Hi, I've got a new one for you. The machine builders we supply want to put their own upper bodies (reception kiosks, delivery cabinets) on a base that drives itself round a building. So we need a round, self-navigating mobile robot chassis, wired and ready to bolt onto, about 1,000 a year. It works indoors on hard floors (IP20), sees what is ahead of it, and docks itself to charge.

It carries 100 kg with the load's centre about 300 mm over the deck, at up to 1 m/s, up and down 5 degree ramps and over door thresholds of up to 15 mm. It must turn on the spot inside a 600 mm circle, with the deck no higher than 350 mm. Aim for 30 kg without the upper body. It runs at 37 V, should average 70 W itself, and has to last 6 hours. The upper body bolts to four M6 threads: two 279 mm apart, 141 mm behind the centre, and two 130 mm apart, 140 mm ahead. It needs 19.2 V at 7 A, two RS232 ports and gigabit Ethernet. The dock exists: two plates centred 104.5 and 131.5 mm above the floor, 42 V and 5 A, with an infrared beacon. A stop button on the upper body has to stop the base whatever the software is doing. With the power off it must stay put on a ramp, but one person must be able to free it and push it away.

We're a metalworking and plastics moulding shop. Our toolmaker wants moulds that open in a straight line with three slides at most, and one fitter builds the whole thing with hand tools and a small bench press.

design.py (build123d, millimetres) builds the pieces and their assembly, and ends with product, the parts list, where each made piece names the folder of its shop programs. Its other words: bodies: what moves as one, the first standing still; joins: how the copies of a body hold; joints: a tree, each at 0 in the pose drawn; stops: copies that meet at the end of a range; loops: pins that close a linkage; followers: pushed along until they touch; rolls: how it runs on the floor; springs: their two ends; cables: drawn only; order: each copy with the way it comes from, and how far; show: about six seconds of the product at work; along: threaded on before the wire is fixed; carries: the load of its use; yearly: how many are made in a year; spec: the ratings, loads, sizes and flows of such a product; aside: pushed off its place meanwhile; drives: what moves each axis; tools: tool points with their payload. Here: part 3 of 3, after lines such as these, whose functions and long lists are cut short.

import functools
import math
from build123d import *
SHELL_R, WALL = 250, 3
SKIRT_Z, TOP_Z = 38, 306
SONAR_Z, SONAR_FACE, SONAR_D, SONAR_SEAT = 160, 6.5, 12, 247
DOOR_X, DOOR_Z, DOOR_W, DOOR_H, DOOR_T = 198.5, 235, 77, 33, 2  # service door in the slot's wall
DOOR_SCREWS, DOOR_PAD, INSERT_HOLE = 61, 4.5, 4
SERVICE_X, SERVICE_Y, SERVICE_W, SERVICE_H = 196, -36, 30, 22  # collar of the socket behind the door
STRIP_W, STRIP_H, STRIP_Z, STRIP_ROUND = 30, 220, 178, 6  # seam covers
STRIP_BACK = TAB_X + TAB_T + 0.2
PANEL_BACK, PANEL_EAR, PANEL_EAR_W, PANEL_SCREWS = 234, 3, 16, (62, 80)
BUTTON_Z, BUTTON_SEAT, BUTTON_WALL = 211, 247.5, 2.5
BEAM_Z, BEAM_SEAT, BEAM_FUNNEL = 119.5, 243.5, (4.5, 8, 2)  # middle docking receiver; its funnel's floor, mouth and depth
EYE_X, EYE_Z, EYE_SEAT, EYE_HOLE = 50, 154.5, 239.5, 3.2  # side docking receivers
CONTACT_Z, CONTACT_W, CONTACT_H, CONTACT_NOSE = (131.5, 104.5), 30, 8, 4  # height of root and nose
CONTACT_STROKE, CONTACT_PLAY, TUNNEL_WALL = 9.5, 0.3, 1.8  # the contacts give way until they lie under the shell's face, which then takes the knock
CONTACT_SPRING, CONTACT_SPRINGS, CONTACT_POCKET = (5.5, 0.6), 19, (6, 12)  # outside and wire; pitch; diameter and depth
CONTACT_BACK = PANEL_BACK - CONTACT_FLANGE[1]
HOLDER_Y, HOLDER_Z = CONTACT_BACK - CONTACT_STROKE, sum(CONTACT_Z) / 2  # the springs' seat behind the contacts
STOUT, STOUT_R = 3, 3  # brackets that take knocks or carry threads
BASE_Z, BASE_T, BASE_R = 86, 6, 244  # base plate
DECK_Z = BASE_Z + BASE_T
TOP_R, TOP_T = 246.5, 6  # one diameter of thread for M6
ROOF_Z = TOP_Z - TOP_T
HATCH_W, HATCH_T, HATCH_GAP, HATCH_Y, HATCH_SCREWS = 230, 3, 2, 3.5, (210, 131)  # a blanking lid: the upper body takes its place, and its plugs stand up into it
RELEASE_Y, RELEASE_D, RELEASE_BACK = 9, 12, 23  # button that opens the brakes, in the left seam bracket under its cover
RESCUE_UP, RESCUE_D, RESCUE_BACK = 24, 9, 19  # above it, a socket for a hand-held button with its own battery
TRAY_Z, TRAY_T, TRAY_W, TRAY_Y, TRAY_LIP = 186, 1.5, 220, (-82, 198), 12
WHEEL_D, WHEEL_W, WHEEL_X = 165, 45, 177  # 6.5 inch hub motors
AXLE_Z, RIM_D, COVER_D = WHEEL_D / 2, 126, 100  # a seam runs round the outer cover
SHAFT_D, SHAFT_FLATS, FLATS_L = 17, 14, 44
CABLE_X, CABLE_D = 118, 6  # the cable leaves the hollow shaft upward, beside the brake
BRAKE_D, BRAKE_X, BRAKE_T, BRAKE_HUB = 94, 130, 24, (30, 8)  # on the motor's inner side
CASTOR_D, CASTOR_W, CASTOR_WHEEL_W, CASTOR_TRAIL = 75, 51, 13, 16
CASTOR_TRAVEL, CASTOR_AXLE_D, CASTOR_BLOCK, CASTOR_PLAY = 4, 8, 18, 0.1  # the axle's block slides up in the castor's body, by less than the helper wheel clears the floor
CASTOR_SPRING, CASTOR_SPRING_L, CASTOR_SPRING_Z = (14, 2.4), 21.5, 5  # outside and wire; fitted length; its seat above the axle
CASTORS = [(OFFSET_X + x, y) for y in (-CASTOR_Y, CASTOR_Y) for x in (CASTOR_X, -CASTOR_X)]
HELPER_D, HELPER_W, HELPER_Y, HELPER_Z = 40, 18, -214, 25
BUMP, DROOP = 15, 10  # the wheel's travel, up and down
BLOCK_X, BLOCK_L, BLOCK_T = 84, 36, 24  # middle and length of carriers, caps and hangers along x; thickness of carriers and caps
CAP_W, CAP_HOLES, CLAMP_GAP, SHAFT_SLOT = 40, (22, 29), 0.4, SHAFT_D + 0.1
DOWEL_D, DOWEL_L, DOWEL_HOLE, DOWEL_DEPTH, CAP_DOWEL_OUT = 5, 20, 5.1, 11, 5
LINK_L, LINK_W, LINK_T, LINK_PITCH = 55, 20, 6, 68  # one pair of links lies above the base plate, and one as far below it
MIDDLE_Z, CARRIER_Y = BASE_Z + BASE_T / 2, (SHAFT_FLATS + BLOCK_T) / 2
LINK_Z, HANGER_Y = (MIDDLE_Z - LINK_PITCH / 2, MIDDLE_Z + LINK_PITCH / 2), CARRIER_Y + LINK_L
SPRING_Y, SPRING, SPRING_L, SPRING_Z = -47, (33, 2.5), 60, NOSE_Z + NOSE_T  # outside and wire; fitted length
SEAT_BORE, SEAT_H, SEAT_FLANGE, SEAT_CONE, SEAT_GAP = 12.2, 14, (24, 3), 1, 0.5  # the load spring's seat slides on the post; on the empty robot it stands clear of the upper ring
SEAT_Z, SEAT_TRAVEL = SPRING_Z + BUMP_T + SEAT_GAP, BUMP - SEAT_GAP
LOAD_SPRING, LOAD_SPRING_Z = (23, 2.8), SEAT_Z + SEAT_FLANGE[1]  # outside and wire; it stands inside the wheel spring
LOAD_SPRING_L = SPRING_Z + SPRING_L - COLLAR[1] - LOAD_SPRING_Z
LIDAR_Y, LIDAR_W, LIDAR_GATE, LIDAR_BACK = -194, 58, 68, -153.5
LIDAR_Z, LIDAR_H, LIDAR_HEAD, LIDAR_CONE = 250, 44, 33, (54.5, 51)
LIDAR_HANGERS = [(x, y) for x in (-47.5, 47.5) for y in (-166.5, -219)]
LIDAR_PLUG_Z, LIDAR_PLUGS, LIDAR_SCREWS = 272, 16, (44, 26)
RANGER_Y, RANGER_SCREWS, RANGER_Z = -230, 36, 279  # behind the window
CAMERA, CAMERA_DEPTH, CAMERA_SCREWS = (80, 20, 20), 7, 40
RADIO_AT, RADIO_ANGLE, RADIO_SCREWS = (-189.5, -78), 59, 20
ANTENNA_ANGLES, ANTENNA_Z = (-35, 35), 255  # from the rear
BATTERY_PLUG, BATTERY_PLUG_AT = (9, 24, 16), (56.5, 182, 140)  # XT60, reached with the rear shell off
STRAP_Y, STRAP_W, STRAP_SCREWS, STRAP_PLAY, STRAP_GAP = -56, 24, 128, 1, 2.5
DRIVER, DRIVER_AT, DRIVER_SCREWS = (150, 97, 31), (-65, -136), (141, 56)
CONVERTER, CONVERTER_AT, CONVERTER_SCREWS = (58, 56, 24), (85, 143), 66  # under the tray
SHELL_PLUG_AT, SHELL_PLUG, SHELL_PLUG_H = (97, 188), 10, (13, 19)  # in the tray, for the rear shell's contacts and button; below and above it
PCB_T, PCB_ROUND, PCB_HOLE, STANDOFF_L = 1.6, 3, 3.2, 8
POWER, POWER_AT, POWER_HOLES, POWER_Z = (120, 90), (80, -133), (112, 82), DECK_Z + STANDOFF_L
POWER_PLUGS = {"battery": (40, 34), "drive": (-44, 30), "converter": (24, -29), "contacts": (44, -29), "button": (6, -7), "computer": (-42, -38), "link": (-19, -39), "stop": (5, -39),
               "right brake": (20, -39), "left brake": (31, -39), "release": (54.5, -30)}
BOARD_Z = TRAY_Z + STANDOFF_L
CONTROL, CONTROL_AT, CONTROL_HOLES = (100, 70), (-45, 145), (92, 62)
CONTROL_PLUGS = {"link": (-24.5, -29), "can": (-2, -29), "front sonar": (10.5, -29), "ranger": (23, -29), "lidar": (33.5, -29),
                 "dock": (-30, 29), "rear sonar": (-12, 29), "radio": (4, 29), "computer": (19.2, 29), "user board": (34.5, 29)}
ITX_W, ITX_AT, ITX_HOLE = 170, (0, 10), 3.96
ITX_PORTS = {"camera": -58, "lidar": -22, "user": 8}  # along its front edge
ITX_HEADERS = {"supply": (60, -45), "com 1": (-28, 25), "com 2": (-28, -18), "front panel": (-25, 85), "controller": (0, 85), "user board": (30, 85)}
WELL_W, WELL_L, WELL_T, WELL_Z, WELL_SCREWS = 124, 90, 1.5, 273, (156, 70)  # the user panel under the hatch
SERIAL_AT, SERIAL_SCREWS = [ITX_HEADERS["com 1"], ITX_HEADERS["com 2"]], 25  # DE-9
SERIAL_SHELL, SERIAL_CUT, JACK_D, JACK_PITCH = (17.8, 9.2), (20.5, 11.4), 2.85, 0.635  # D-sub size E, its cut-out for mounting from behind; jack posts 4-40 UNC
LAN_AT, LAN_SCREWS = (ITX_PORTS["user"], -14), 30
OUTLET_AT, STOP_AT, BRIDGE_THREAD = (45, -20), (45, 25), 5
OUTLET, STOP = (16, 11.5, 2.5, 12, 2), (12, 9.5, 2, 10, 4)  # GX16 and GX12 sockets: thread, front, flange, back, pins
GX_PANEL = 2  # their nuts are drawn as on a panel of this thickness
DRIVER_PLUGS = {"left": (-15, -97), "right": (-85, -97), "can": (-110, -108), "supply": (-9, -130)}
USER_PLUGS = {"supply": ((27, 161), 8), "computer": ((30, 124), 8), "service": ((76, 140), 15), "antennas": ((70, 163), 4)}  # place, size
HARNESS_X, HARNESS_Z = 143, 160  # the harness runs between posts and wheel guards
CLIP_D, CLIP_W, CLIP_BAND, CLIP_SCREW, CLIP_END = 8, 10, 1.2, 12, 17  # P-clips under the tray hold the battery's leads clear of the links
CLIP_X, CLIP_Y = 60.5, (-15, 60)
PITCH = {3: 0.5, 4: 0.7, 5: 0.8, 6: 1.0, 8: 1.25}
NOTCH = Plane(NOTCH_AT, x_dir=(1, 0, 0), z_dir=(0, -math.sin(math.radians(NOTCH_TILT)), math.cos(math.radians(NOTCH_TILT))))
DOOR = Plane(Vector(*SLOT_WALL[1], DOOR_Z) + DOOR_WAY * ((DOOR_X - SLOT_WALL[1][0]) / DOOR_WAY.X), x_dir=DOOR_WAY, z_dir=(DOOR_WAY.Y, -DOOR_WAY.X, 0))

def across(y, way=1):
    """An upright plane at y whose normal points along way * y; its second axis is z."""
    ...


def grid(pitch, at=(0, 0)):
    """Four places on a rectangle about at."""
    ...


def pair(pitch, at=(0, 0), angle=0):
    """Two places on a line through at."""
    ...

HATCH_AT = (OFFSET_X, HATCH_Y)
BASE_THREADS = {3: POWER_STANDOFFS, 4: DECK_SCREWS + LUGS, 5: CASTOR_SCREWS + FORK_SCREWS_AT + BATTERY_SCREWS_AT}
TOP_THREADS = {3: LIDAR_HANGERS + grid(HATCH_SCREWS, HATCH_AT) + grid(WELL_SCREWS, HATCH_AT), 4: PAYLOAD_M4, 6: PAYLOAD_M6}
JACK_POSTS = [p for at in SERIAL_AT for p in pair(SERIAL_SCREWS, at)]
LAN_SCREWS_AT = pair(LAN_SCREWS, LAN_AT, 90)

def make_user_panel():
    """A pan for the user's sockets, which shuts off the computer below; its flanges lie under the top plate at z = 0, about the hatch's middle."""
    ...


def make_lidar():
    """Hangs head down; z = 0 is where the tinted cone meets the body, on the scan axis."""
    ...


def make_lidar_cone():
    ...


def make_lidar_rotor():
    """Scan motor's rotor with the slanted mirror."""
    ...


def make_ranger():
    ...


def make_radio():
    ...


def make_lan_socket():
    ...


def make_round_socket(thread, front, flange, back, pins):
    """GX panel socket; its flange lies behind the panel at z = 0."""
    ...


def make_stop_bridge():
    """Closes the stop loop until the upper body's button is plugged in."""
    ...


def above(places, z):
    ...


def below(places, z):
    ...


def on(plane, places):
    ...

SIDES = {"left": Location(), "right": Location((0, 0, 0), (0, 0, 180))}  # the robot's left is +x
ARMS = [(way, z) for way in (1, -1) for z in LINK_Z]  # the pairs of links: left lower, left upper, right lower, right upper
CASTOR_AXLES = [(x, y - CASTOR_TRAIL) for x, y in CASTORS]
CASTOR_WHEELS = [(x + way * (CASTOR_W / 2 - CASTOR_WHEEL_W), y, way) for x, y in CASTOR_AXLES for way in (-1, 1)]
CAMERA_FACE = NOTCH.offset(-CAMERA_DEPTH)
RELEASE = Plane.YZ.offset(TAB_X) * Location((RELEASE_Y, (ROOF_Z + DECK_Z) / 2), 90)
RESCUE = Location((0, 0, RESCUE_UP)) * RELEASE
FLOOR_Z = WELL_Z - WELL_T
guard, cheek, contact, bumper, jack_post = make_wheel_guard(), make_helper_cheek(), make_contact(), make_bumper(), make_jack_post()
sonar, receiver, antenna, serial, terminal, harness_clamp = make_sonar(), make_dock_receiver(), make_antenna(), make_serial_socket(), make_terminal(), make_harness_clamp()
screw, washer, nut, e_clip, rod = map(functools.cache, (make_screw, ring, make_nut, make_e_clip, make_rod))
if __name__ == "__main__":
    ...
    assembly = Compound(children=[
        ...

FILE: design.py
        Location((0, LIDAR_Y, LIDAR_Z)) * make_lidar(),  # Lidar-1
        Location((0, LIDAR_Y, LIDAR_Z)) * make_lidar_cone(),  # Lidar cone-1
        Location((0, LIDAR_Y, LIDAR_Z)) * make_lidar_rotor(),  # Lidar rotor-1
        *[p * screw("ISO7380", 3, 8) for p in on(across(LIDAR_BACK + STOUT), grid(LIDAR_SCREWS, (0, LIDAR_PLUG_Z)))],  # Lidar screw
        across(RANGER_Y, -1) * Location((0, RANGER_Z)) * make_ranger(),  # Ranger-1
        *[p * screw("ISO7380", 3, 6) for p in on(across(RANGER_Y - 3, -1), pair(RANGER_SCREWS, (0, RANGER_Z)))],  # Ranger screw
        Location((*RADIO_AT, ROOF_Z), (0, 0, RADIO_ANGLE)) * make_radio(),  # Lift radio-1
        *[p * screw("ISO7380", 3, 8) for p in below(LIDAR_HANGERS, ROOF_Z - STOUT)],  # Hanger screw
        # the user's sockets
        Location((*HATCH_AT, ROOF_Z)) * make_user_panel(),  # User panel-1
        *[p * screw("ISO7380", 3, 6) for p in below(grid(WELL_SCREWS, HATCH_AT), ROOF_Z - WELL_T)],  # User panel screw
        *[p * serial for p in above(SERIAL_AT, FLOOR_Z)],  # Serial socket
        Location((*LAN_AT, FLOOR_Z), (0, 0, 90)) * make_lan_socket(),  # Ethernet socket-1
        *[p * jack_post for p in above(JACK_POSTS, WELL_Z)],  # Jack post
        *[p * screw("ISO7380", 3, 6) for p in above(LAN_SCREWS_AT, WELL_Z)],  # Socket screw
        Location((*OUTLET_AT, FLOOR_Z)) * make_round_socket(*OUTLET),  # Outlet socket-1
        Location((*OUTLET_AT, WELL_Z - GX_PANEL)) * nut(16, 18, 2, GX_PANEL),  # Outlet nut-1
        Location((*STOP_AT, FLOOR_Z)) * make_round_socket(*STOP),  # Stop socket-1
        Location((*STOP_AT, WELL_Z - GX_PANEL)) * nut(12, 14, 2, GX_PANEL),  # Stop nut-1
        Location((*STOP_AT, FLOOR_Z + STOP[1] - BRIDGE_THREAD)) * make_stop_bridge(),  # Stop bridge-1
    ])


# ======== The product ========
def copies(name, last, first=1):
    return [f"{name}-{k}" for k in range(first, last + 1)]


def made(name, material, finish, **more):
    return {name: {"folder": name.lower().replace(" ", "_"), "material": material, "finish": finish, **more}}


def unit(bought, material, finish, grams, threads=(), **more):
    return {"bought": bought, "material": material, "finish": finish, "grams": grams, **({"threads": list(threads)} if threads else {}), **more}


def thread(d, start, end, pitch=None, male=False):
    return {"male": male, "d": d, "pitch": pitch or PITCH[d], "from": list(start), "to": list(end)}


def tapped(d, places, z0, z1):
    return [thread(d, (x, y, z0), (x, y, z1)) for x, y in places]


def put(names, way, travel=30):
    return {"put": [names] if isinstance(names, str) else names, "from": list(way), "travel": travel}


def lead(d, colour, *corners, moving=("frame", 0)):
    """A cable along straights with bends of 3.2 diameters; its first points may ride on another body."""
    points = [Vector(c) for c in corners]
    ways = [(b - a).normalized() for a, b in zip(points, points[1:])]
    through = [(points[0], ways[0])]
    for corner, come, go in zip(points[1:], ways, ways[1:]):
        back = 3.2 * d * math.tan(math.radians(come.get_angle(go)) / 2)
        through += [(corner - come * back, come), (corner + go * back, go)]
    through.append((points[-1], ways[-1]))
    return {"d": d, "finish": f"{colour} rubber",
            "through": [[moving[0] if k < moving[1] else "frame", [round(v, 2) for v in p], [round(v, 4) for v in way]] for k, (p, way) in enumerate(through)]}


def rise(at, z0, z1):
    """A lead's first two corners, straight up from a socket; [::-1] gives its last two."""
    return [(*at, z0), (*at, z1)]


def power(plug, z, dx=0, dy=0):
    height = {"battery": 16, "drive": 16, "converter": 10, "contacts": 10, "computer": 11}.get(plug, 7)
    return rise((POWER_AT[0] + POWER_PLUGS[plug][0] + dx, POWER_AT[1] + POWER_PLUGS[plug][1] + dy), POWER_Z + PCB_T + height, z)


def control(plug, z, dx=0):
    return rise((CONTROL_AT[0] + CONTROL_PLUGS[plug][0] + dx, CONTROL_AT[1] + CONTROL_PLUGS[plug][1]), BOARD_Z + PCB_T + 7, z)


def driver(plug, z, dy=0):
    return rise((DRIVER_PLUGS[plug][0], DRIVER_PLUGS[plug][1] + dy), DECK_Z + DRIVER[2] + 8, z)


def header(plug, z):
    return rise(ITX_HEADERS[plug], BOARD_Z + PCB_T + 9, z)


def user(plug, z, dx=0):
    (x, y), height = USER_PLUGS[plug]
    return rise((x + dx, y), BOARD_Z + PCB_T + height, z)


def service_loop(start, plug, top):
    """A lead from the rear shell arches up on its way to its plug, so that the shell can stand off by a hand's length."""
    return [start, (*start[:2], top), (*plug[0][:2], top), plug[0]]


def port(plug, y):
    return [(ITX_PORTS[plug], y, BOARD_Z + 10), (ITX_PORTS[plug], ITX_AT[1] - ITX_W / 2, BOARD_Z + 10)]


UP, DOWN, FRONT, REAR, PLUS_X, MINUS_X = (0, 0, 1), (0, 0, -1), (0, -1, 0), (0, 1, 0), (1, 0, 0), (-1, 0, 0)
WHITE, DARK, BLACK = "#f4f4f6 plastic", "#484848 paint", "black paint"
HUB = "6.5 inch brushless hub servo motor 36 V 350 W, 7 N m, Hall sensors, 1024-line encoder, IP65, with spring-applied brake 8 N m, 36 V 12 W"
CASTOR = "spring-loaded twin-wheel castor 75, plate 60 x 60, ball race, 75 kg, travel 4, with a coil of 50 N/mm, 23 mm free"
LIDAR = "2D time-of-flight lidar with brushless scan motor, 25 m, 270 deg, 10 Hz, 12 V 3 W, Ethernet"
ITX = "Mini-ITX computer, dual-core, 12 V 25 W, with cooler and fan"
PUSH, HELD = "panel push button 19 mm, latching, flush, 5 A", "panel push button 12 mm, momentary, flush, 2 A, 48 V DC"
GX16, GX12 = "GX aviation connector, 16 mm panel socket, 2 pins, 125 V, 7 A", "GX aviation connector, 12 mm panel socket, 4 pins, 125 V, 5 A"
PUSH_PULL = "push-pull panel socket, thread M9 x 0.6, 2 pins, 60 V DC, 5 A"
UNDO = 360 * 30  # degrees that take a cover's screw right out; only the first ten turns or so are in its thread
SIGN = {"left": 1, "right": -1}
SWING = [round(math.degrees(math.asin(lift / LINK_L)), 2) for lift in (-DROOP, BUMP)]  # of the links
CASTOR_NAMES = [f"{end} {side} castor" for end in ("front", "rear") for side in SIDES]
ROLLERS = [f"{name} wheel {k}" for name in CASTOR_NAMES for k in (1, 2)]

bodies = {"frame": ["Base plate-1"], "helper wheel": ["Helper wheel-1"], "lidar rotor": ["Lidar rotor-1"], "button cap": ["Power button cap-1"], "release cap": ["Release button cap-1"],
          "seam cover": ["Seam cover-1", *copies("Magnet", 2)]}
joints, loops, stops, springs, followers = [], [], [], [], []
for n, (side, sign) in enumerate(SIGN.items(), 1):
    x, lower, upper, carrier, seat = sign * BLOCK_X, f"{side} lower links", f"{side} upper links", f"{side} carrier", f"{side} spring seat"
    for k, arm in ((2 * n - 1, lower), (2 * n, upper)):
        bodies[arm] = [copy for name in ("Link", "Pivot sleeve", "Pivot bolt") for copy in copies(name, 2 * k, 2 * k - 1)]
    bodies[carrier] = [*[f"{name}-{n}" for name in ("Wheel carrier", "Clamp cap", "Spring bracket", "Hub stator", "Hub brake")], *[f"Bush-{8 * n - k}" for k in (7, 6, 3, 2)],
                       *copies("Cap dowel", 2 * n, 2 * n - 1), *copies("Bump ring", 2 * n, 2 * n - 1), *copies("Cap screw", 4 * n, 4 * n - 3)]
    bodies[f"{side} wheel"] = [f"Hub rotor-{n}", f"Hub tyre-{n}", *copies("Hub bearing", 2 * n, 2 * n - 1)]
    bodies[seat] = [f"Spring seat-{n}"]
    joints += [{"name": f"{side} suspension", "type": "hinge", "on": "frame", "moves": lower, "at": [x, HANGER_Y, LINK_Z[0]], "axis": MINUS_X, "range": SWING, "holds_by": "load"},  # the floor sets it, against the spring
               {"name": carrier, "type": "hinge", "on": lower, "moves": carrier, "at": [x, CARRIER_Y, LINK_Z[0]], "axis": PLUS_X, "range": SWING},
               {"name": upper, "type": "hinge", "on": "frame", "moves": upper, "at": [x, HANGER_Y, LINK_Z[1]], "axis": MINUS_X, "range": SWING},
               {"name": f"{side} wheel", "type": "hinge", "on": carrier, "moves": f"{side} wheel", "at": [sign * WHEEL_X, 0, AXLE_Z], "axis": PLUS_X},
               {"name": seat, "type": "slide", "on": "frame", "moves": seat, "at": [x, SPRING_Y, SEAT_Z + SEAT_H / 2], "axis": UP, "range": [0, SEAT_TRAVEL]}]
    followers.append({"joint": seat, "between": [f"Spring seat-{n}", f"Bump ring-{2 * n - 1}"], "toward": -1})
    loops.append({"between": [upper, carrier], "at": [x, CARRIER_Y, LINK_Z[1]], "axis": PLUS_X})
    stops += [{"joint": f"{side} suspension", "at": SWING[1], "between": [f"Bump ring-{2 * n - 1}", f"Spring seat-{n}"]},  # the seat then stands against the post's shoulder
              {"joint": f"{side} suspension", "at": SWING[0], "between": [f"Bump ring-{2 * n}", "Base plate-1"]},
              *[{"joint": seat, "at": at, "between": [f"Spring seat-{n}", f"{other}-{n}"]} for at, other in ((0, "Snap ring"), (SEAT_TRAVEL, "Spring post"))]]
    springs += [{"copy": f"Wheel spring-{n}", "from": [carrier, [x, SPRING_Y, SPRING_Z]], "to": ["frame", [x, SPRING_Y, SPRING_Z + SPRING_L]]},
                {"copy": f"Load spring-{n}", "from": [seat, [x, SPRING_Y, LOAD_SPRING_Z]], "to": ["frame", [x, SPRING_Y, LOAD_SPRING_Z + LOAD_SPRING_L]]}]
for n, (name, z) in enumerate(zip(("upper contact", "lower contact"), CONTACT_Z), 1):
    bodies[name] = [f"Contact-{n}", f"Terminal-{n}", f"Terminal screw-{n}"]
    joints.append({"name": name, "type": "slide", "on": "frame", "moves": name, "at": [0, (PANEL_BACK + SHELL_R) / 2, z], "axis": FRONT, "range": [0, CONTACT_STROKE]})
    stops += [{"joint": name, "at": at, "between": [f"Contact-{n}", other]} for at, other in ((0, "Rear panel-1"), (CONTACT_STROKE, "Contact holder-1"))]
    springs += [{"copy": copy, "from": ["frame", [x, HOLDER_Y, z]], "to": [name, [x, CONTACT_BACK + CONTACT_POCKET[1], z]]}
                for copy, (x, _) in zip(copies("Contact spring", 2 * n, 2 * n - 1), pair(CONTACT_SPRINGS))]
for k, (name, (x, y), at) in enumerate(zip(CASTOR_NAMES, CASTORS, CASTOR_AXLES), 1):
    axle, z = f"{name} axle", CASTOR_D / 2 + CASTOR_SPRING_Z
    bodies[name], bodies[axle] = [f"Castor body-{k}", f"Castor spring-{k}"], [f"Castor axle-{k}"]
    joints += [{"name": name, "type": "hinge", "on": "frame", "moves": name, "at": [x, y, BASE_Z - 20], "axis": UP},
               {"name": axle, "type": "slide", "on": name, "moves": axle, "at": [*at, CASTOR_D / 2], "axis": UP, "range": [0, CASTOR_TRAVEL]}]
    stops += [{"joint": axle, "at": end, "between": [f"Castor axle-{k}", f"Castor body-{k}"]} for end in (0, CASTOR_TRAVEL)]
    springs.append({"copy": f"Castor spring-{k}", "from": [axle, [*at, z]], "to": [name, [*at, z + CASTOR_SPRING_L]]})
for k, (name, (x, y, way)) in enumerate(zip(ROLLERS, CASTOR_WHEELS)):
    bodies[name] = [f"Castor wheel-{k + 1}"]
    joints.append({"name": name, "type": "hinge", "on": f"{CASTOR_NAMES[k // 2]} axle", "moves": name, "at": [x + way * 4, y, CASTOR_D / 2], "axis": PLUS_X})
joints += [{"name": "helper wheel", "type": "hinge", "on": "frame", "moves": "helper wheel", "at": [0, HELPER_Y, HELPER_Z], "axis": PLUS_X},
           {"name": "lidar scan", "type": "hinge", "on": "frame", "moves": "lidar rotor", "at": [0, LIDAR_Y, LIDAR_Z + 8], "axis": UP},
           {"name": "power button", "type": "slide", "on": "frame", "moves": "button cap", "at": [0, BUTTON_SEAT, BUTTON_Z], "axis": FRONT, "range": [0, 2.5]},
           {"name": "seam cover", "type": "slide", "on": "frame", "moves": "seam cover", "at": [STRIP_BACK, STRIP_W / 2, STRIP_Z], "axis": PLUS_X, "range": [0, 80], "loose": True},  # it sticks by its magnets
           {"name": "release button", "type": "slide", "on": "frame", "moves": "release cap", "at": list(RELEASE.position), "axis": MINUS_X, "range": [0, 1.5]}]
for cover, screw_name, plane, places in (("Hatch", "Hatch screw", Plane.XY.offset(TOP_Z), grid(HATCH_SCREWS, HATCH_AT)), ("Port cover", "Cover screw", DOOR, pair(DOOR_SCREWS))):
    undone = {}  # both covers come off to give the way to the sockets behind them
    for copy, place in zip(copies(screw_name, len(places)), on(plane, places)):
        bodies[copy.lower()], undone[copy.lower()] = [copy], UNDO
        joints.append({"name": copy.lower(), "type": "screw", "on": "frame", "moves": copy.lower(), "at": list(place.position), "axis": list(plane.z_dir), "pitch": PITCH[3], "range": [0, UNDO], "comes_out": True})
    bodies[cover.lower()] = [f"{cover}-1"]
    joints.append({"name": cover.lower(), "type": "slide", "on": "frame", "moves": cover.lower(), "at": list(plane.origin), "axis": list(plane.z_dir), "range": [0, 80], "comes_out": True, "after": undone, "holds_by": "hand"})
CAMERA_PLUG = CAMERA_FACE.from_local_coords((-CAMERA[0] / 2, 0, -CAMERA[2] / 2))
RADIO_PLUG = [(*pair(length, RADIO_AT, RADIO_ANGLE)[1], ROOF_Z - 7) for length in (44, 100)]
ANTENNA_ENDS = [[(-r * math.sin(math.radians(a)), r * math.cos(math.radians(a)), ANTENNA_Z - 20) for r in (SHELL_R - WALL - 1.05, 232)] for a in ANTENNA_ANGLES]
CLIP_Z, BRAKE_LEAD_X, BRAKE_LEAD_Z, BRAKE_RIM = TRAY_Z - CLIP_BAND - CLIP_D / 2, BRAKE_X + BRAKE_T / 2, 124, BRAKE_D / 2 * math.sqrt(0.5)
BATTERY_WAY = [(BATTERY_PLUG_AT[0], BATTERY_PLUG_AT[1] - BATTERY_PLUG[1] / 2), (BATTERY_PLUG_AT[0], 150)]
MOTOR_WAYS = {"left": (171, 158), "right": (151, 151)}  # heights in the front harness clamp and over the driver
BRAKE_WAYS = {"left": [(BRAKE_LEAD_X, -172, BRAKE_LEAD_Z)], "right": [(-BRAKE_LEAD_X, -100, BRAKE_LEAD_Z), (-BRAKE_LEAD_X, -150, 141), (-100, -182, 141), (80, -182, 141)]}
SHELL_PINS = dict(zip(("plus", "minus", "button"), [*pair(4.2, (SHELL_PLUG_AT[0], SHELL_PLUG_AT[1] + 2)), (SHELL_PLUG_AT[0], SHELL_PLUG_AT[1] - 2)]))
SHELL_PLUG_LOW, SHELL_PLUG_TOP = TRAY_Z + TRAY_T - SHELL_PLUG_H[0], TRAY_Z + TRAY_T + SHELL_PLUG_H[1]
CONVERTER_SIDE, CONVERTER_LOW, TERMINAL_Y, HX = CONVERTER_AT[0] + CONVERTER[0] / 2, TRAY_Z - CONVERTER[2], CONTACT_BACK - 11, HARNESS_X

product = {
    "name": "Round mobile robot chassis",
    "yearly": 1000,
    "pieces": {
        **made("Front shell", "ABS", WHITE), **made("Rear shell", "ABS", WHITE), **made("Seam cover", "ABS", WHITE), **made("Port cover", "ABS", WHITE),
        **made("Rear panel", "ABS V0", WHITE), **made("Window", "PC", "#101012 plastic"),  # black to the eye, clear to infrared
        **made("Contact", "brass C360", "copper"), **made("Contact spring", "stainless steel 304", "stainless steel"), **made("Contact holder", "ABS V0", WHITE),
        **made("Top plate", "aluminium 6061-T6", DARK, threads=[t for d, places in TOP_THREADS.items() for t in tapped(d, places, 0, TOP_T)]),
        **made("Hatch", "aluminium 6061-T6", "#3c3c3c paint"),
        **made("Base plate", "mild steel S235", BLACK, threads=[t for d, places in BASE_THREADS.items() for t in tapped(d, places, 0, BASE_T)]),
        **made("Post", "aluminium 6061-T6", "aluminium"), **made("Side post", "aluminium 6061-T6", "aluminium"), **made("Tray post", "aluminium 6061-T6", "aluminium"),
        **made("Top rib", "steel DC01", "zinc steel"), **made("Seam bracket", "steel DC01", "zinc steel"), **made("User panel", "steel DC01", BLACK),
        **made("Lidar bracket", "steel DC01", BLACK), **made("Camera bracket", "steel DC01", BLACK),
        **made("Tray", "aluminium 5052-H32", "aluminium"), **made("Battery strap", "aluminium 5052-H32", "aluminium"), **made("Wheel guard", "ABS", "black plastic"),
        **made("Wheel carrier", "aluminium 6061-T6", "aluminium", threads=tapped(6, grid(CAP_HOLES), 0, -BLOCK_T)), **made("Hanger", "aluminium 6061-T6", "aluminium"),
        **made("Clamp cap", "aluminium 6061-T6", "aluminium"), **made("Spring post", "aluminium 6061-T6", "aluminium"), **made("Spring bracket", "mild steel S235", "zinc steel"),
        **made("Link", "mild steel S235", "zinc steel", threads=tapped(6, pair(LINK_L)[1:], 0, LINK_T)),
        **made("Pivot sleeve", "steel C45", "steel"), **made("Wheel spring", "spring steel", "zinc steel"), **made("Bump ring", "TPU", "#d9a520 plastic"),
        **made("Load spring", "spring steel", "zinc steel"), **made("Spring seat", "acetal (POM)", "white plastic"),
        **made("Helper cheek", "mild steel S235", BLACK), **made("Helper axle", "free-cutting steel 11SMnPb30", "blackened steel"),
        **made("Power board", "FR4", "green plastic"), **made("Controller board", "FR4", "green plastic"),
        "Hub stator": unit(HUB, "steel", "steel", 1350), "Hub rotor": unit(HUB, "aluminium", BLACK, 1150),
        "Hub tyre": unit(HUB, "rubber", "black rubber", 420), "Hub bearing": unit(HUB, "bearing steel", "steel", 40), "Hub brake": unit(HUB, "steel", BLACK, 750),
        "Castor plate": unit(CASTOR, "steel", "zinc steel", 140), "Castor body": unit(CASTOR, "PA6", "black plastic", 75), "Castor wheel": unit(CASTOR, "PA6", "black plastic", 60),
        "Castor axle": unit(CASTOR, "steel", "zinc steel", 50), "Castor spring": unit(CASTOR, "spring steel", "zinc steel", 8),
        "Snap ring": unit("round wire snap ring DIN 7993 A12, on a shaft 12, wire 1", "spring steel", "steel, oiled", 0.21, flexible=True),
        "Helper wheel": unit("polyurethane roller 40 x 18 on a steel core, bore 6, two ball bearings, 80 kg", "steel", "black plastic", 95),
        "Lidar": unit(LIDAR, "aluminium", BLACK, 170, [thread(3, (x, LIDAR_BACK - LIDAR_Y, z), (x, LIDAR_BACK - LIDAR_Y - 6, z)) for x, z in grid(LIDAR_SCREWS, (0, LIDAR_PLUG_Z - LIDAR_Z))]),
        "Lidar cone": unit(LIDAR, "PC", "#0c0c0e plastic", 18), "Lidar rotor": unit(LIDAR, "aluminium", "chrome", 25),
        "Depth camera": unit("depth camera 0.4 to 2 m, 59 x 46 deg, USB 5 V 2 W", "aluminium", "black plastic", 45, tapped(3, pair(CAMERA_SCREWS), -CAMERA[2], 6 - CAMERA[2])),
        "Ranger": unit("infrared distance sensor 5 V 0.2 W", "ABS", "black plastic", 6),
        "Sonar": unit("ultrasonic sensor 50 to 500 mm, 5 V 0.1 W", "aluminium", WHITE, 5),
        "Dock receiver": unit("infrared receiver 3 mm, 38 kHz, 3.3 V", "epoxy", "black plastic", 0.3),
        "Lift radio": unit("433 MHz radio module 3.3 V 0.3 W", "ABS", "black plastic", 22, tapped(3, pair(RADIO_SCREWS), 0, -7)),
        "Antenna": unit("adhesive antenna 2.4 and 5 GHz", "PET", "black plastic", 2),
        "Battery": unit("lithium-ion battery 37 V 20.8 Ah, 10S8P, in a flanged aluminium case, with 30 A protection board, fuse, thermistor and XT60 socket", "aluminium", "#2a5db0 paint", 4900),
        "Servo driver": unit("dual-channel hub motor servo driver 24 to 48 V, 2 x 15 A, 30 A peak, CAN", "aluminium", BLACK, 450),
        "Outlet converter": unit("DC-DC converter 30 to 60 V in, 19.2 V 7 A out, potted", "aluminium", "aluminium", 170),
        "Computer": unit(ITX, "FR4", "green plastic", 380), "Computer cooler": unit(ITX, "aluminium", "black paint", 140),
        "User board": unit("quad-core 1.2 GHz single-board computer, 1 GB, Wi-Fi, 5 V 5 W", "FR4", "#1d4f9c plastic", 55),
        "Serial socket": unit("male DE-9 RS232 panel socket with threaded flange", "steel", "nickel", 9, [thread(JACK_D, (x, y, 0), (x, y, -4), JACK_PITCH) for x, y in pair(SERIAL_SCREWS)]),
        "Jack post": unit("D-sub jack post 4-40 UNC, 4.8 + 6", "brass", "nickel", 0.9, [thread(JACK_D, (0, 0, 0), (0, 0, -6), JACK_PITCH, True)]),
        "Shell plug": unit("4-way latching connector pair, 4.2 pitch, 9 A, with panel ears", "PA6", "white plastic", 4),
        "Ethernet socket": unit("RJ45 gigabit panel coupler", "PC", "black plastic", 12, tapped(3, pair(LAN_SCREWS), 0, -4)),
        "Service socket": unit("RJ45 and USB panel coupler", "ABS", "black plastic", 14),
        "Outlet socket": unit(GX16, "zinc", "nickel", 12, [thread(16, (0, 0, 0), (0, 0, OUTLET[1]), 1, True)]), "Outlet nut": unit(GX16, "brass", "nickel", 1.4, [thread(16, (0, 0, GX_PANEL), (0, 0, GX_PANEL + 2), 1)]),
        "Stop socket": unit(GX12, "zinc", "nickel", 7, [thread(12, (0, 0, 0), (0, 0, STOP[1]), 1, True)]), "Stop nut": unit(GX12, "brass", "nickel", 1, [thread(12, (0, 0, GX_PANEL), (0, 0, GX_PANEL + 2), 1)]),
        "Stop bridge": unit("GX12 bridging plug, 4 pins", "zinc", "red plastic", 8, [thread(12, (0, 0, 0), (0, 0, BRIDGE_THREAD), 1)]),
        "Power button body": unit(PUSH, "aluminium", BLACK, 14, [thread(19, (0, 0, 0), (0, 0, -16), 1, True)]), "Power button cap": unit(PUSH, "aluminium", BLACK, 1.5),
        "Power button nut": unit(PUSH, "brass", "nickel", 4.2, [thread(19, (0, 0, -2), (0, 0, -5), 1)]),
        "Release button body": unit(HELD, "stainless steel 304", "stainless steel", 5, [thread(RELEASE_D, (0, 0, 0), (0, 0, -12), 0.75, True)]),
        "Release button cap": unit(HELD, "stainless steel 304", "stainless steel", 0.8), "Release button nut": unit(HELD, "brass", "nickel", 1.1, [thread(RELEASE_D, (0, 0, -2), (0, 0, -5), 0.75)]),
        "Rescue socket": unit(PUSH_PULL, "brass", "nickel", 6, [thread(RESCUE_D, (0, 0, 0), (0, 0, -12), 0.6, True)]), "Rescue nut": unit(PUSH_PULL, "brass", "nickel", 0.7, [thread(RESCUE_D, (0, 0, -2), (0, 0, -4), 0.6)]),
        "Terminal": unit("crimp ring terminal M3, angled, 1.5-2.5 mm2", "copper", "tin", 0.7),
        "Harness clamp": unit("nylon harness clamp for 18 mm tube", "PA6", "black plastic", 3),
        "Cable clip": unit("nylon P-clip 8 mm, 10 wide, M4, black", "PA6", "black plastic", 0.75),
        "Bush": unit("flanged composite bush 10 x 12 x 12, flange 18", "mild steel strip with sintered bronze and PTFE lining", "tin-plated steel", 4.17),
        "Power standoff": unit("male-female hexagon standoff M3 x 8 + 6, 5.5 across flats, brass", "brass", "brass", 1.8, [thread(3, (0, 0, -0.75), (0, 0, -6), male=True), thread(3, (0, 0, 8), (0, 0, 2))]),
        "Tray standoff": unit("self-clinching standoff M3 x 8, heavy wall, barrel 5.4, through thread, steel", "steel", "zinc steel", 1.1, tapped(3, [(0, 0)], STANDOFF_L, 0)),
        "Hatch spacer": unit("round spacer M3 x 2, bore 3.2, outside 6, nylon", "PA6", "black plastic", 0.05),
        **{name: {"bought": size, "finish": DARK} for name, size in (("Top screw", "ISO10642 M5x16"), ("Rim screw", "ISO10642 M3x14"), ("Radio screw", "ISO10642 M3x10"), ("Hatch screw", "ISO10642 M3x10"))},
        **{name: {"bought": size, "finish": "blackened steel"} for name, size in (("Cover screw", "ISO7380 M3x6"), ("Hanger screw", "ISO7380 M3x8"), ("Helper clip", "DIN6799 4"))},
        **{name: {"bought": "ISO7380 M3x6"} for name in ("Board screw", "Camera screw", "Ranger screw", "Socket screw", "Terminal screw", "User panel screw")},
        **{name: {"bought": size} for name, size in (
            ("Magnet", "MAGNET 8x3"), ("Insert", "INSERT M3x4"), ("Panel screw", "TAPPING 2.9x9.5"), ("Contact screw", "TAPPING 2.9x9.5"), ("Tab screw", "ISO10642 M3x6"), ("Lidar screw", "ISO7380 M3x8"),
            ("Lug washer", "ISO7089 M4"), ("Lug screw", "ISO7380 M4x8"), ("Post washer", "ISO7089 M8"), ("Post screw", "ISO7380 M8x16"), ("Seam screw", "ISO7380 M3x14"), ("Dowel", "ISO2338 5x20"),
            ("Cap dowel", "ISO2338 5x20"), ("Cap screw", "ISO4762 M6x45"), ("Hanger bolt", "ISO4762 M6x100"), ("Hanger nut", "ISO7040 M6"), ("Pivot bolt", "ISO7380 M6x50"), ("Spring bolt", "ISO4762 M6x20"),
            ("Clip stud", "STUD M4x10"), ("Clip nut", "ISO10511 M4"), ("Castor screw", "ISO7380 M5x8"), ("Fork screw", "ISO7380 M5x8"), ("Battery screw", "ISO7380 M5x8"), ("Battery bumper", "FOOT 10x3"),
            ("Converter stud", "STUD M4x10"), ("Converter nut", "ISO10511 M4"), ("Deck screw", "ISO7380 M4x6"), ("Tray screw", "ISO7380 M4x12"))},
    },
    "bodies": bodies,
    "joins": [
        *[[name, block, "press"] for k in range(1, 5) for block, last in ((f"Wheel carrier-{(k + 1) // 2}", 4 * k - 2), (f"Hanger-{k}", 4 * k)) for name in copies("Bush", last, last - 1)],
        *[[f"Cap dowel-{k}", f"Wheel carrier-{(k + 1) // 2}", "press"] for k in range(1, 5)],
        *[[name, "Base plate-1", "press"] for name in copies("Dowel", 4)],
        *[[name, "Tray-1", "press"] for name in copies("Tray standoff", 12) + copies("Converter stud", 2) + copies("Clip stud", 2)],  # clinched: their heads sink flush into the sheet
        ["Shell plug-1", "Tray-1", "snap"],
        *[[name, "Front shell-1", "press"] for name in copies("Insert", 2)],  # knurled, and melted in with a hot tip
        # medium threadlocker, which a key undoes, on the screws that the floor shakes
        *[[name, "Base plate-1", "glue"] for name in copies("Castor screw", 16) + copies("Fork screw", 4)],
        *[[f"Cap screw-{k}", f"Wheel carrier-{(k + 3) // 4}", "glue"] for k in range(1, 9)],
        *[[f"Pivot bolt-{k}", f"Link-{k}", "glue"] for k in range(1, 9)],
        *[[f"Spring bolt-{k}", f"Spring post-{k}", "glue"] for k in (1, 2)],
        *[[f"{name}-{k}", f"Post-{k}", "glue"] for name in ("Post screw", "Top screw") for k in range(1, 5)],
        *[[f"Bump ring-{k}", f"Spring bracket-{(k + 1) // 2}", "glue"] for k in range(1, 5)],
        *[[name, "Battery strap-1", "glue"] for name in copies("Battery bumper", 2)],
        *[[f"Harness clamp-{k}", f"Post-{k}", "clamp"] for k in range(1, 5)],  # both loops open and latch, but are drawn closed
        *[[f"Magnet-{k}", f"Seam cover-{(k + 1) // 2}", "glue"] for k in range(1, 5)],
        *[[name, "Seam bracket-2", "magnet"] for name in copies("Magnet", 4, 3)],
        *[[name, "Front shell-1", "glue"] for name in ("Window-1", "Sonar-1", "Service socket-1")],
        *[[name, "Rear shell-1", "glue"] for name in ("Dock receiver-2", "Dock receiver-3", "Antenna-1", "Antenna-2")],
        *[[name, "Rear panel-1", "glue"] for name in ("Sonar-2", "Dock receiver-1")],
    ],
    "joints": joints,
    "loops": loops,
    "stops": stops,
    "springs": springs,
    "followers": followers,
    # With 100 kg, 5 degrees ask 5.8 N m of each wheel, and 6.9 with 0.2 m/s2 on top. Without power the brakes hold 8 N m each, where that slope pulls with 4.7.
    "drives": [*[{"joint": f"{side} wheel", "by": [f"Hub stator-{k}", f"Hub rotor-{k}"], "rated": 7, "peak": 18, "speed": 695, "brake": True} for k, side in enumerate(SIDES, 1)],  # 1 m/s
               {"joint": "lidar scan", "by": ["Lidar-1", "Lidar rotor-1"], "rated": 0.005, "peak": 0.01, "speed": 3600}],
    "tools": [{"on": "Top plate-1", "at": [0, 0, TOP_Z], "payload_kg": 100}],
    "rolls": {"along": FRONT, "wheels": [["left wheel", "Hub tyre-1"], ["right wheel", "Hub tyre-2"], *[[name, f"Castor wheel-{k}"] for k, name in enumerate(ROLLERS, 1)]]},
    "carries": [{"on": ["Top plate-1"], "newtons": 981}],

    # Rails
    #   37 V (30 to 42), 18 A: battery, XT60 lead, power board, 25 A fuse; all fuses are 58 V blades.
    #   Drive 37 V: through a 40 A DC contactor to the servo driver, which feeds each hub motor (phases, Hall sensors and encoder in one cable through
    #     its shaft). The controller first fills the driver's capacitors through 47 ohm, and reads this rail, so it sees a welded contact.
    #   Brakes 37 V, 0.7 A: through a transistor and a relay's contact in series, a lead to each brake; they open only while they are fed. The controller reads
    #     this rail and tries each of the two at every start, so it sees one that has failed shut.
    #   Brake release 37 V, 0.7 A: battery, 5 A fuse, polyfuse, a button that is held, brakes. It needs no converter, so until the battery's protection opens it works on a flat, switched-off or faulty
    #     robot. One button sits under the left seam cover; two pins of the socket under the hatch take a second, for the upper body.
    #     A socket above the first takes a hand-held button with its own 37 V battery, which feeds only the brakes, through a diode, when a flat battery's protection has opened.
    #   Stop loop 12 V, 0.35 A: the other two pins of that socket, for the upper body's stop button. The coils of the contactor and of the brakes' relay are fed through it,
    #     and it gates the precharge, so when it opens the drives are cut and the brakes close at once, whatever the controller does. The power button drops both coils too.
    #   12 V, 5 A: 5 A fuse, converter on the power board; feeds the computer, the stop loop and, through the controller, the lidar. The power button starts it and the
    #     controller holds it on. When the button opens, or the battery falls to 31 V, the controller presses the computer's power switch, halts the user board, and lets
    #     go once both report that they are down. While the button stays closed, the converter runs on until its own cut-off at 29 V.
    #   5 V, 3 A and 3.3 V: on the controller; feed the user board, sonars, ranger, dock receivers and lift radio. The camera lives on the computer's USB; computer and controller talk by RS232.
    #   19.2 V, 7 A: 7.5 A fuse, transistor, outlet converter, socket under the hatch.
    #   42 V, 5 A in: contacts, 7.5 A fuse, Schottky diodes, battery. The contacts are dead off the dock, and a flat or switched-off robot charges.
    "cables": [
        *[lead(CABLE_D, "black", *rise((SIGN[side] * CABLE_X, 0), AXLE_Z, z), (SIGN[side] * HX, -45, z), (SIGN[side] * HX, DRIVER_PLUGS[side][1], z), *driver(side, over)[::-1], moving=(f"{side} carrier", 3))
          for side, (z, over) in MOTOR_WAYS.items()],
        *[lead(3, "orange", (sign * BRAKE_LEAD_X, -BRAKE_RIM, AXLE_Z + BRAKE_RIM), (sign * BRAKE_LEAD_X, AXLE_Z - BRAKE_LEAD_Z, BRAKE_LEAD_Z), *BRAKE_WAYS[side],
               *power(f"{side} brake", BRAKE_WAYS[side][-1][2])[::-1], moving=(f"{side} carrier", 3)) for side, sign in SIGN.items()],
        lead(3, "orange", RELEASE.position - (RELEASE_BACK, 0, 0), (160, RELEASE_Y, RELEASE.position.Z), (160, -110, RELEASE.position.Z), *power("release", 170)[::-1]),
        lead(3, "orange", RESCUE.position - (RESCUE_BACK, 0, 0), (165, RELEASE_Y, RESCUE.position.Z), (165, -60, 202), (165, -108, 202), *power("release", 176, dy=-4)[::-1]),
        *[lead(4, colour, *[(x, y, BATTERY_PLUG_AT[2] + d) for x, y in BATTERY_WAY], (CLIP_X - side, 112, BATTERY_PLUG_AT[2] + d), (CLIP_X - side, 85, CLIP_Z), (CLIP_X - side, -62, CLIP_Z),
               (CLIP_X - 2 * side, -86, BATTERY_PLUG_AT[2] + d), *power("battery", BATTERY_PLUG_AT[2] + d, d)[::-1]) for colour, d, side in (("red", -3.6, 2), ("black", 3.6, -2))],
        *[lead(4, colour, *power("drive", 148, dy=dy), *driver("supply", 148, dy)[::-1]) for colour, dy in (("red", 3.6), ("black", -3.6))],
        lead(4, "red", *power("converter", 148), (HX, -120, 148), (HX, 85, 148), *rise((105, 122), CONVERTER_LOW, 148)[::-1]),
        lead(4, "red", (CONVERTER_SIDE, 150, 178), (130, 150, 178), (130, 150, 240), (80, 100, 240), (80, OUTLET_AT[1], 240), *rise(OUTLET_AT, FLOOR_Z - OUTLET[3], 240)[::-1]),
        *[lead(d, colour, *rise(SHELL_PINS[pin], SHELL_PLUG_LOW, z), (HX, 160, z), (HX, y, z), *power(plug, z, dx)[::-1])
          for d, colour, pin, z, y, plug, dx in ((2.5, "red", "plus", 159, -120, "contacts", -2.5), (2.5, "black", "minus", 154, -120, "contacts", 2.5), (3, "black", "button", 164, -110, "button", 0))],
        *[lead(2.5, colour, (0, TERMINAL_Y, z), (0, 212.5, z), *service_loop((x, 212.5, z), rise(SHELL_PINS[pin], SHELL_PLUG_TOP, top), top), moving=(f"{body} contact", 3))
          for colour, pin, body, x, z, top in (("red", "plus", "upper", 62, CONTACT_Z[0] - 6.5, 280), ("black", "minus", "lower", 68, CONTACT_Z[1] + 6.5, 286))],
        lead(3, "black", (0, BUTTON_SEAT - 37, BUTTON_Z), (0, 200, BUTTON_Z), *service_loop((25, 200, BUTTON_Z), rise(SHELL_PINS["button"], SHELL_PLUG_TOP, 274), 274)),
        lead(3, "yellow", *rise(STOP_AT, FLOOR_Z - STOP[3], 246), (95, STOP_AT[1], 246), (95, -92, 246), (95, -92, 178), *power("stop", 178)[::-1]),
        lead(4, "red", *power("computer", 175), (60, -100, 175), (60, -100, 225), *header("supply", 225)[::-1]),
        lead(5, "grey", *power("link", 168), (50, -140, 168), (-HX, -115, 168), (-HX, 116, 168), (-HX, 116, 228), *control("link", 228)[::-1]),
        lead(3, "blue", *driver("can", 159), (-HX, DRIVER_PLUGS["can"][1], 159), (-HX, 124, 159), (-HX, 124, 236), *control("can", 236)[::-1]),
        lead(2.5, "grey", (0, 9.5 - SONAR_SEAT, SONAR_Z - SONAR_D / 2), (0, 9.5 - SONAR_SEAT, 140), (-70, -232, 140), (-165, -177, 140), (-212, -115, 140),  # along the front shell's wall, and
             (-212, 60, 190), (-HX, 131, 243), *control("front sonar", 243)[::-1]),  # plugged in from the rear, which is still open
        lead(2.5, "grey", (0, SONAR_SEAT - 9.5, SONAR_Z + SONAR_D / 2), (0, SONAR_SEAT - 9.5, 180), *service_loop((-60, 212, 195), control("rear sonar", 286), 286)),
        lead(2, "grey", (0, BEAM_SEAT - 4, BEAM_Z), (0, 212, BEAM_Z), *service_loop((-30, 212, BEAM_Z), control("dock", 277), 277)),
        *[lead(2, "grey", (x, EYE_SEAT - 4, EYE_Z), *service_loop((x, 225, EYE_Z), control("dock", z, x / 20), z)) for x, z in ((-EYE_X, 273), (EYE_X, 281))],
        lead(2.5, "grey", (-14, RANGER_Y - 7, RANGER_Z + 5.5), (-40, RANGER_Y - 7, RANGER_Z + 5.5), (-40, -140, RANGER_Z + 5.5), (-90, -60, 250), (-90, 100, 250), *control("ranger", 250)[::-1]),
        lead(3, "red", (-LIDAR_PLUGS / 2, LIDAR_BACK + STOUT, LIDAR_PLUG_Z), (-LIDAR_PLUGS / 2, -135, LIDAR_PLUG_Z), (-80, -60, 256), (-80, 92, 256), *control("lidar", 256)[::-1]),
        lead(5, "blue", (LIDAR_PLUGS / 2, LIDAR_BACK + STOUT, LIDAR_PLUG_Z), (LIDAR_PLUGS / 2, -125, LIDAR_PLUG_Z), *port("lidar", -125)),
        lead(4, "black", CAMERA_PLUG, (ITX_PORTS["camera"], CAMERA_PLUG.Y, CAMERA_PLUG.Z), (ITX_PORTS["camera"], -130, CAMERA_PLUG.Z), *port("camera", -105)),
        lead(3, "grey", *RADIO_PLUG, (-155, 0, 264), (-150, 150, 264), *control("radio", 264)[::-1]),
        lead(3, "grey", *control("computer", 222, -2.5), (0, 140, 222), *header("controller", 222)[::-1]),
        lead(2.5, "white", *control("computer", 228, 3.75), (-28.5, 116, 228), *header("front panel", 228)[::-1]),
        lead(3, "red", *control("user board", 216), *user("supply", 216)[::-1]),
        lead(4, "black", *user("computer", 222), *header("user board", 222)[::-1]),
        lead(5, "blue", (SERVICE_X, SERVICE_Y + 10, DOOR_Z), (SERVICE_X, 60, DOOR_Z), (180, 140, DOOR_Z), *user("service", DOOR_Z)[::-1]),
        lead(5, "blue", *rise(LAN_AT, FLOOR_Z - 18, 236.5), (LAN_AT[0], -100, 236.5), *port("user", -100)),
        *[lead(3, "grey", (x, y, FLOOR_Z - 12), (x, y, 244), (-105, y, 244), (-105, y, 222), (x, y, 222), (x, y, BOARD_Z + PCB_T + 9)) for x, y in SERIAL_AT],  # long enough to plug in before the top plate is down
        *[lead(1.2, "black", end[0], *service_loop(end[1], user("antennas", z, dx), z)) for end, z, dx in zip(ANTENNA_ENDS, (270, 291), (1, -1))],
    ],
    "order": [
        {"put": ["Base plate-1"]},
        put(copies("Dowel", 4), UP), put(copies("Post", 4), UP, 10), put(copies("Post washer", 4), DOWN, 10), put(copies("Post screw", 4), DOWN, 20),
        *[{"group": f"links {k}", "steps": [{"put": [f"Hanger-{k}"]}, put(f"Bush-{4 * k - 1}", (-way, 0, 0), 15), put(f"Bush-{4 * k}", (way, 0, 0), 15), put(f"Pivot sleeve-{2 * k}", (way, 0, 0), 40),
                                           put(f"Link-{2 * k - 1}", (-way, 0, 0), 10), put(f"Link-{2 * k}", (way, 0, 0), 10), put(f"Pivot bolt-{2 * k}", (-way, 0, 0), 52)]} for k, (way, _) in enumerate(ARMS, 1)],
        *[put(f"@links {k}", UP if z > MIDDLE_Z else DOWN, 12) for k, (_, z) in enumerate(ARMS, 1)], put(copies("Hanger bolt", 4), DOWN, 102), put(copies("Hanger nut", 4), UP, 12),
        *[step for k, (side, way) in enumerate(SIGN.items(), 1) for step in (
            {"group": f"carrier {k}", "steps": [
                {"put": [f"Wheel carrier-{k}"]}, put([f"Bush-{8 * k - 7}", f"Bush-{8 * k - 3}"], (-way, 0, 0), 15), put([f"Bush-{8 * k - 6}", f"Bush-{8 * k - 2}"], (way, 0, 0), 15),
                put([f"Pivot sleeve-{4 * k - 3}", f"Pivot sleeve-{4 * k - 1}"], (way, 0, 0), 40), put(copies("Cap dowel", 2 * k, 2 * k - 1), FRONT, 17)]},
            put(f"@carrier {k}", UP, 100), put([f"Pivot bolt-{4 * k - 3}", f"Pivot bolt-{4 * k - 1}"], (way, 0, 0), 190),
            {"put": [f"Hub stator-{k}", f"Hub brake-{k}", *bodies[f"{side} wheel"]], "path": [[0, -CAP_DOWEL_OUT - 0.5, 0], [0, 0, WHEEL_D]]},
            {"put": [f"Clamp cap-{k}"], "path": [[0, -SHAFT_FLATS - 0.5, 0], [0, 0, 100]]}, put(f"Spring bracket-{k}", UP, 100),
            put(copies("Cap screw", 4 * k, 4 * k - 3), FRONT, 280), put(f"Bump ring-{2 * k - 1}", UP, 80), put(f"Bump ring-{2 * k}", FRONT, 220))],  # the carrier is propped a little high for its screws
        *[{"group": f"spring post {k}", "steps": [{"put": [f"Spring post-{k}"]}, put(f"Load spring-{k}", DOWN, 80), put(f"Spring seat-{k}", DOWN, 48), put(f"Snap ring-{k}", DOWN, 35)]}
          for k in (1, 2)],  # a sleeve presses the seat on against its spring, and drives the ring over a cone into its groove
        put(copies("Wheel spring", 2), UP, 12), put("@spring post 1", UP, 90), put("@spring post 2", UP, 90), put(copies("Spring bolt", 2), DOWN, 22),  # a press holds each post down on its spring meanwhile
        put(copies("Tray post", 4), UP, 10), put(copies("Tray screw", 4), DOWN, 14),
        {"group": "strap", "steps": [{"put": ["Battery strap-1"]}, put(copies("Battery bumper", 2), DOWN, 10)]},
        {"put": ["@strap"], "path": [[0, -STRAP_W, 0], [0, 0, 100]]}, put(copies("Deck screw", 8, 7), UP, 10),
        put(copies("Helper cheek", 2), DOWN), put(copies("Fork screw", 4), DOWN, 10), put("Helper wheel-1", DOWN), put("Helper axle-1", MINUS_X), put("Helper clip-1", DOWN, 10),
        *[put([f"Castor plate-{k}", f"Castor body-{k}", f"Castor axle-{k}", f"Castor spring-{k}", *copies("Castor wheel", 2 * k, 2 * k - 1)], DOWN) for k in range(1, 5)],
        put(copies("Castor screw", 16)[1::2], DOWN, 10),  # for the other screws each castor is swivelled half a turn, which shifts its wheels by twice the trail
        {**put(copies("Castor screw", 16)[::2], DOWN, 10), "aside": {name: [0, 2 * CASTOR_TRAIL, 0] for name in copies("Castor wheel", 8)}},
        {"group": "camera", "steps": [{"put": ["Camera bracket-1"]}, put("Depth camera-1", NOTCH.z_dir), put(copies("Camera screw", 2), -NOTCH.z_dir, 10)]},
        put("@camera", UP), put("Servo driver-1", UP), put(copies("Wheel guard", 2), UP, 80), put(copies("Deck screw", 6) + copies("Deck screw", 12, 9), UP, 10),
        put(copies("Power standoff", 4), UP, 10), put("Power board-1", UP), put(copies("Board screw", 4), UP, 10),
        put(copies("Harness clamp", 4), UP, 150),
        {"group": "release", "steps": [{"put": ["Seam bracket-1"]}, put(["Release button body-1", "Release button cap-1"], PLUS_X, 25), put("Release button nut-1", MINUS_X, 25),
                                       put("Rescue socket-1", PLUS_X, 25), put("Rescue nut-1", MINUS_X, 25)]},
        put("@release", UP, 10), put("Seam bracket-2", UP, 10), put(copies("Side post", 2), MINUS_X, 15), put(copies("Side post", 4, 3), PLUS_X, 15), put(copies("Seam screw", 4), DOWN, 16),
        {"group": "tray", "steps": [{"put": ["Tray-1"]}, put(copies("Tray standoff", 12), DOWN, 10), put(copies("Converter stud", 2) + copies("Clip stud", 2), UP, 12), put("Shell plug-1", UP, 15),
                                    put("Outlet converter-1", DOWN, 12), put(copies("Cable clip", 2), DOWN, 12),  # each clip is spread and closed round the battery's leads first
                                    put(copies("Converter nut", 2) + copies("Clip nut", 2), DOWN, 10)]},
        put("@tray", UP, 120), put(copies("Tray screw", 8, 5), UP, 14),
        put(["Computer-1", "Computer cooler-1"], UP, 110), put(["Controller board-1", "User board-1"], UP, 110), put(copies("Board screw", 16, 5), UP, 10),
        put(copies("Top rib", 2), UP),
        {"group": "scanner", "steps": [{"put": ["Lidar bracket-1"]}, {"put": ["Lidar-1", "Lidar cone-1", "Lidar rotor-1"], "path": [[0, -STOUT - 0.5, 0], [0, 0, -90]]}, put(copies("Lidar screw", 4), REAR, 10),
                                       put("Ranger-1", FRONT), put(copies("Ranger screw", 2), FRONT, 10)]},
        {"group": "sockets", "steps": [{"put": ["User panel-1"]}, put([*copies("Serial socket", 2), "Ethernet socket-1", "Outlet socket-1", "Stop socket-1"], DOWN),
                                       put([*copies("Jack post", 4), *copies("Socket screw", 2), "Outlet nut-1", "Stop nut-1"], UP, 15), put("Stop bridge-1", UP, 10)]},
        {"group": "top", "steps": [{"put": ["Top plate-1"]}, put("@scanner", DOWN), put("@sockets", DOWN), put(copies("Hanger screw", 4) + copies("User panel screw", 4), DOWN, 10),
                                   put("Lift radio-1", DOWN), put(copies("Radio screw", 2), UP, 12)]},
        put("@top", UP, 100), put(copies("Top screw", 4), UP, 20), put(copies("Rim screw", 4), UP, 16),
        put("Battery-1", REAR, 320), put(copies("Battery screw", 2), UP, 10),
        *[{"group": f"contact {k}", "steps": [{"put": [f"Contact-{k}"]}, put(f"Terminal-{k}", FRONT, 10), put(f"Terminal screw-{k}", FRONT, 12)]} for k in (1, 2)],
        {"group": "panel", "steps": [{"put": ["Rear panel-1"]}, put(["Sonar-2", "Dock receiver-1"], FRONT, 20), put("@contact 1", FRONT), put("@contact 2", FRONT), put(copies("Contact spring", 4), FRONT, 15),
                                     put("Contact holder-1", FRONT, 15), put(copies("Contact screw", 2), FRONT, 25),
                                     put(["Power button body-1", "Power button cap-1"], REAR, 45), put("Power button nut-1", FRONT, 40)]},
        {"group": "rear", "steps": [{"put": ["Rear shell-1"]}, put("@panel", FRONT), put([*copies("Panel screw", 4), *copies("Dock receiver", 3, 2), *copies("Antenna", 2)], FRONT, 15)]},
        {"group": "front", "steps": [{"put": ["Front shell-1"]}, put(["Window-1", "Sonar-1", "Service socket-1"], REAR, 15), put(copies("Insert", 2), DOOR.z_dir, 8)]},
        put("@front", FRONT, 270), put("@rear", REAR, 260),  # the front shell's leads are plugged in from the rear; the rear shell's while it stands off
        put([f"Tab screw-{k}" for k in (1, 2, 5, 6)], MINUS_X, 10), put([f"Tab screw-{k}" for k in (3, 4, 7, 8)], PLUS_X, 10), put(copies("Lug washer", 4), DOWN, 10), put(copies("Lug screw", 4), DOWN, 10),
        *[step for k, way in ((1, 1), (2, -1)) for step in (
            {"group": f"strip {k}", "steps": [{"put": [f"Seam cover-{k}"]}, put(copies("Magnet", 2 * k, 2 * k - 1), (-way, 0, 0), 8)]}, put(f"@strip {k}", (way, 0, 0), 15))],
        put("Port cover-1", DOOR.z_dir, 80), put(copies("Cover screw", 2), DOOR.z_dir, 10),
        put(copies("Hatch spacer", 4), UP, 10), put("Hatch-1", UP, 10), put(copies("Hatch screw", 4), UP, 12),
    ],
    "show": [
        {"move": {"roll": -300, "lidar scan": 720}, "seconds": 1.5},
        {"move": {**{name: 180 for name in CASTOR_NAMES}, "lidar scan": 1080}, "seconds": 0.8},
        {"move": {"roll": 400, "lidar scan": 2160}, "seconds": 2.4},
    ],
    "spec": {"size": [2 * SHELL_R, 2 * SHELL_R, TOP_Z + HATCH_GAP + HATCH_T], "grams": 30000, "volts": 37, "watts": 70, "ip": 20, "run_hours": 6},
}
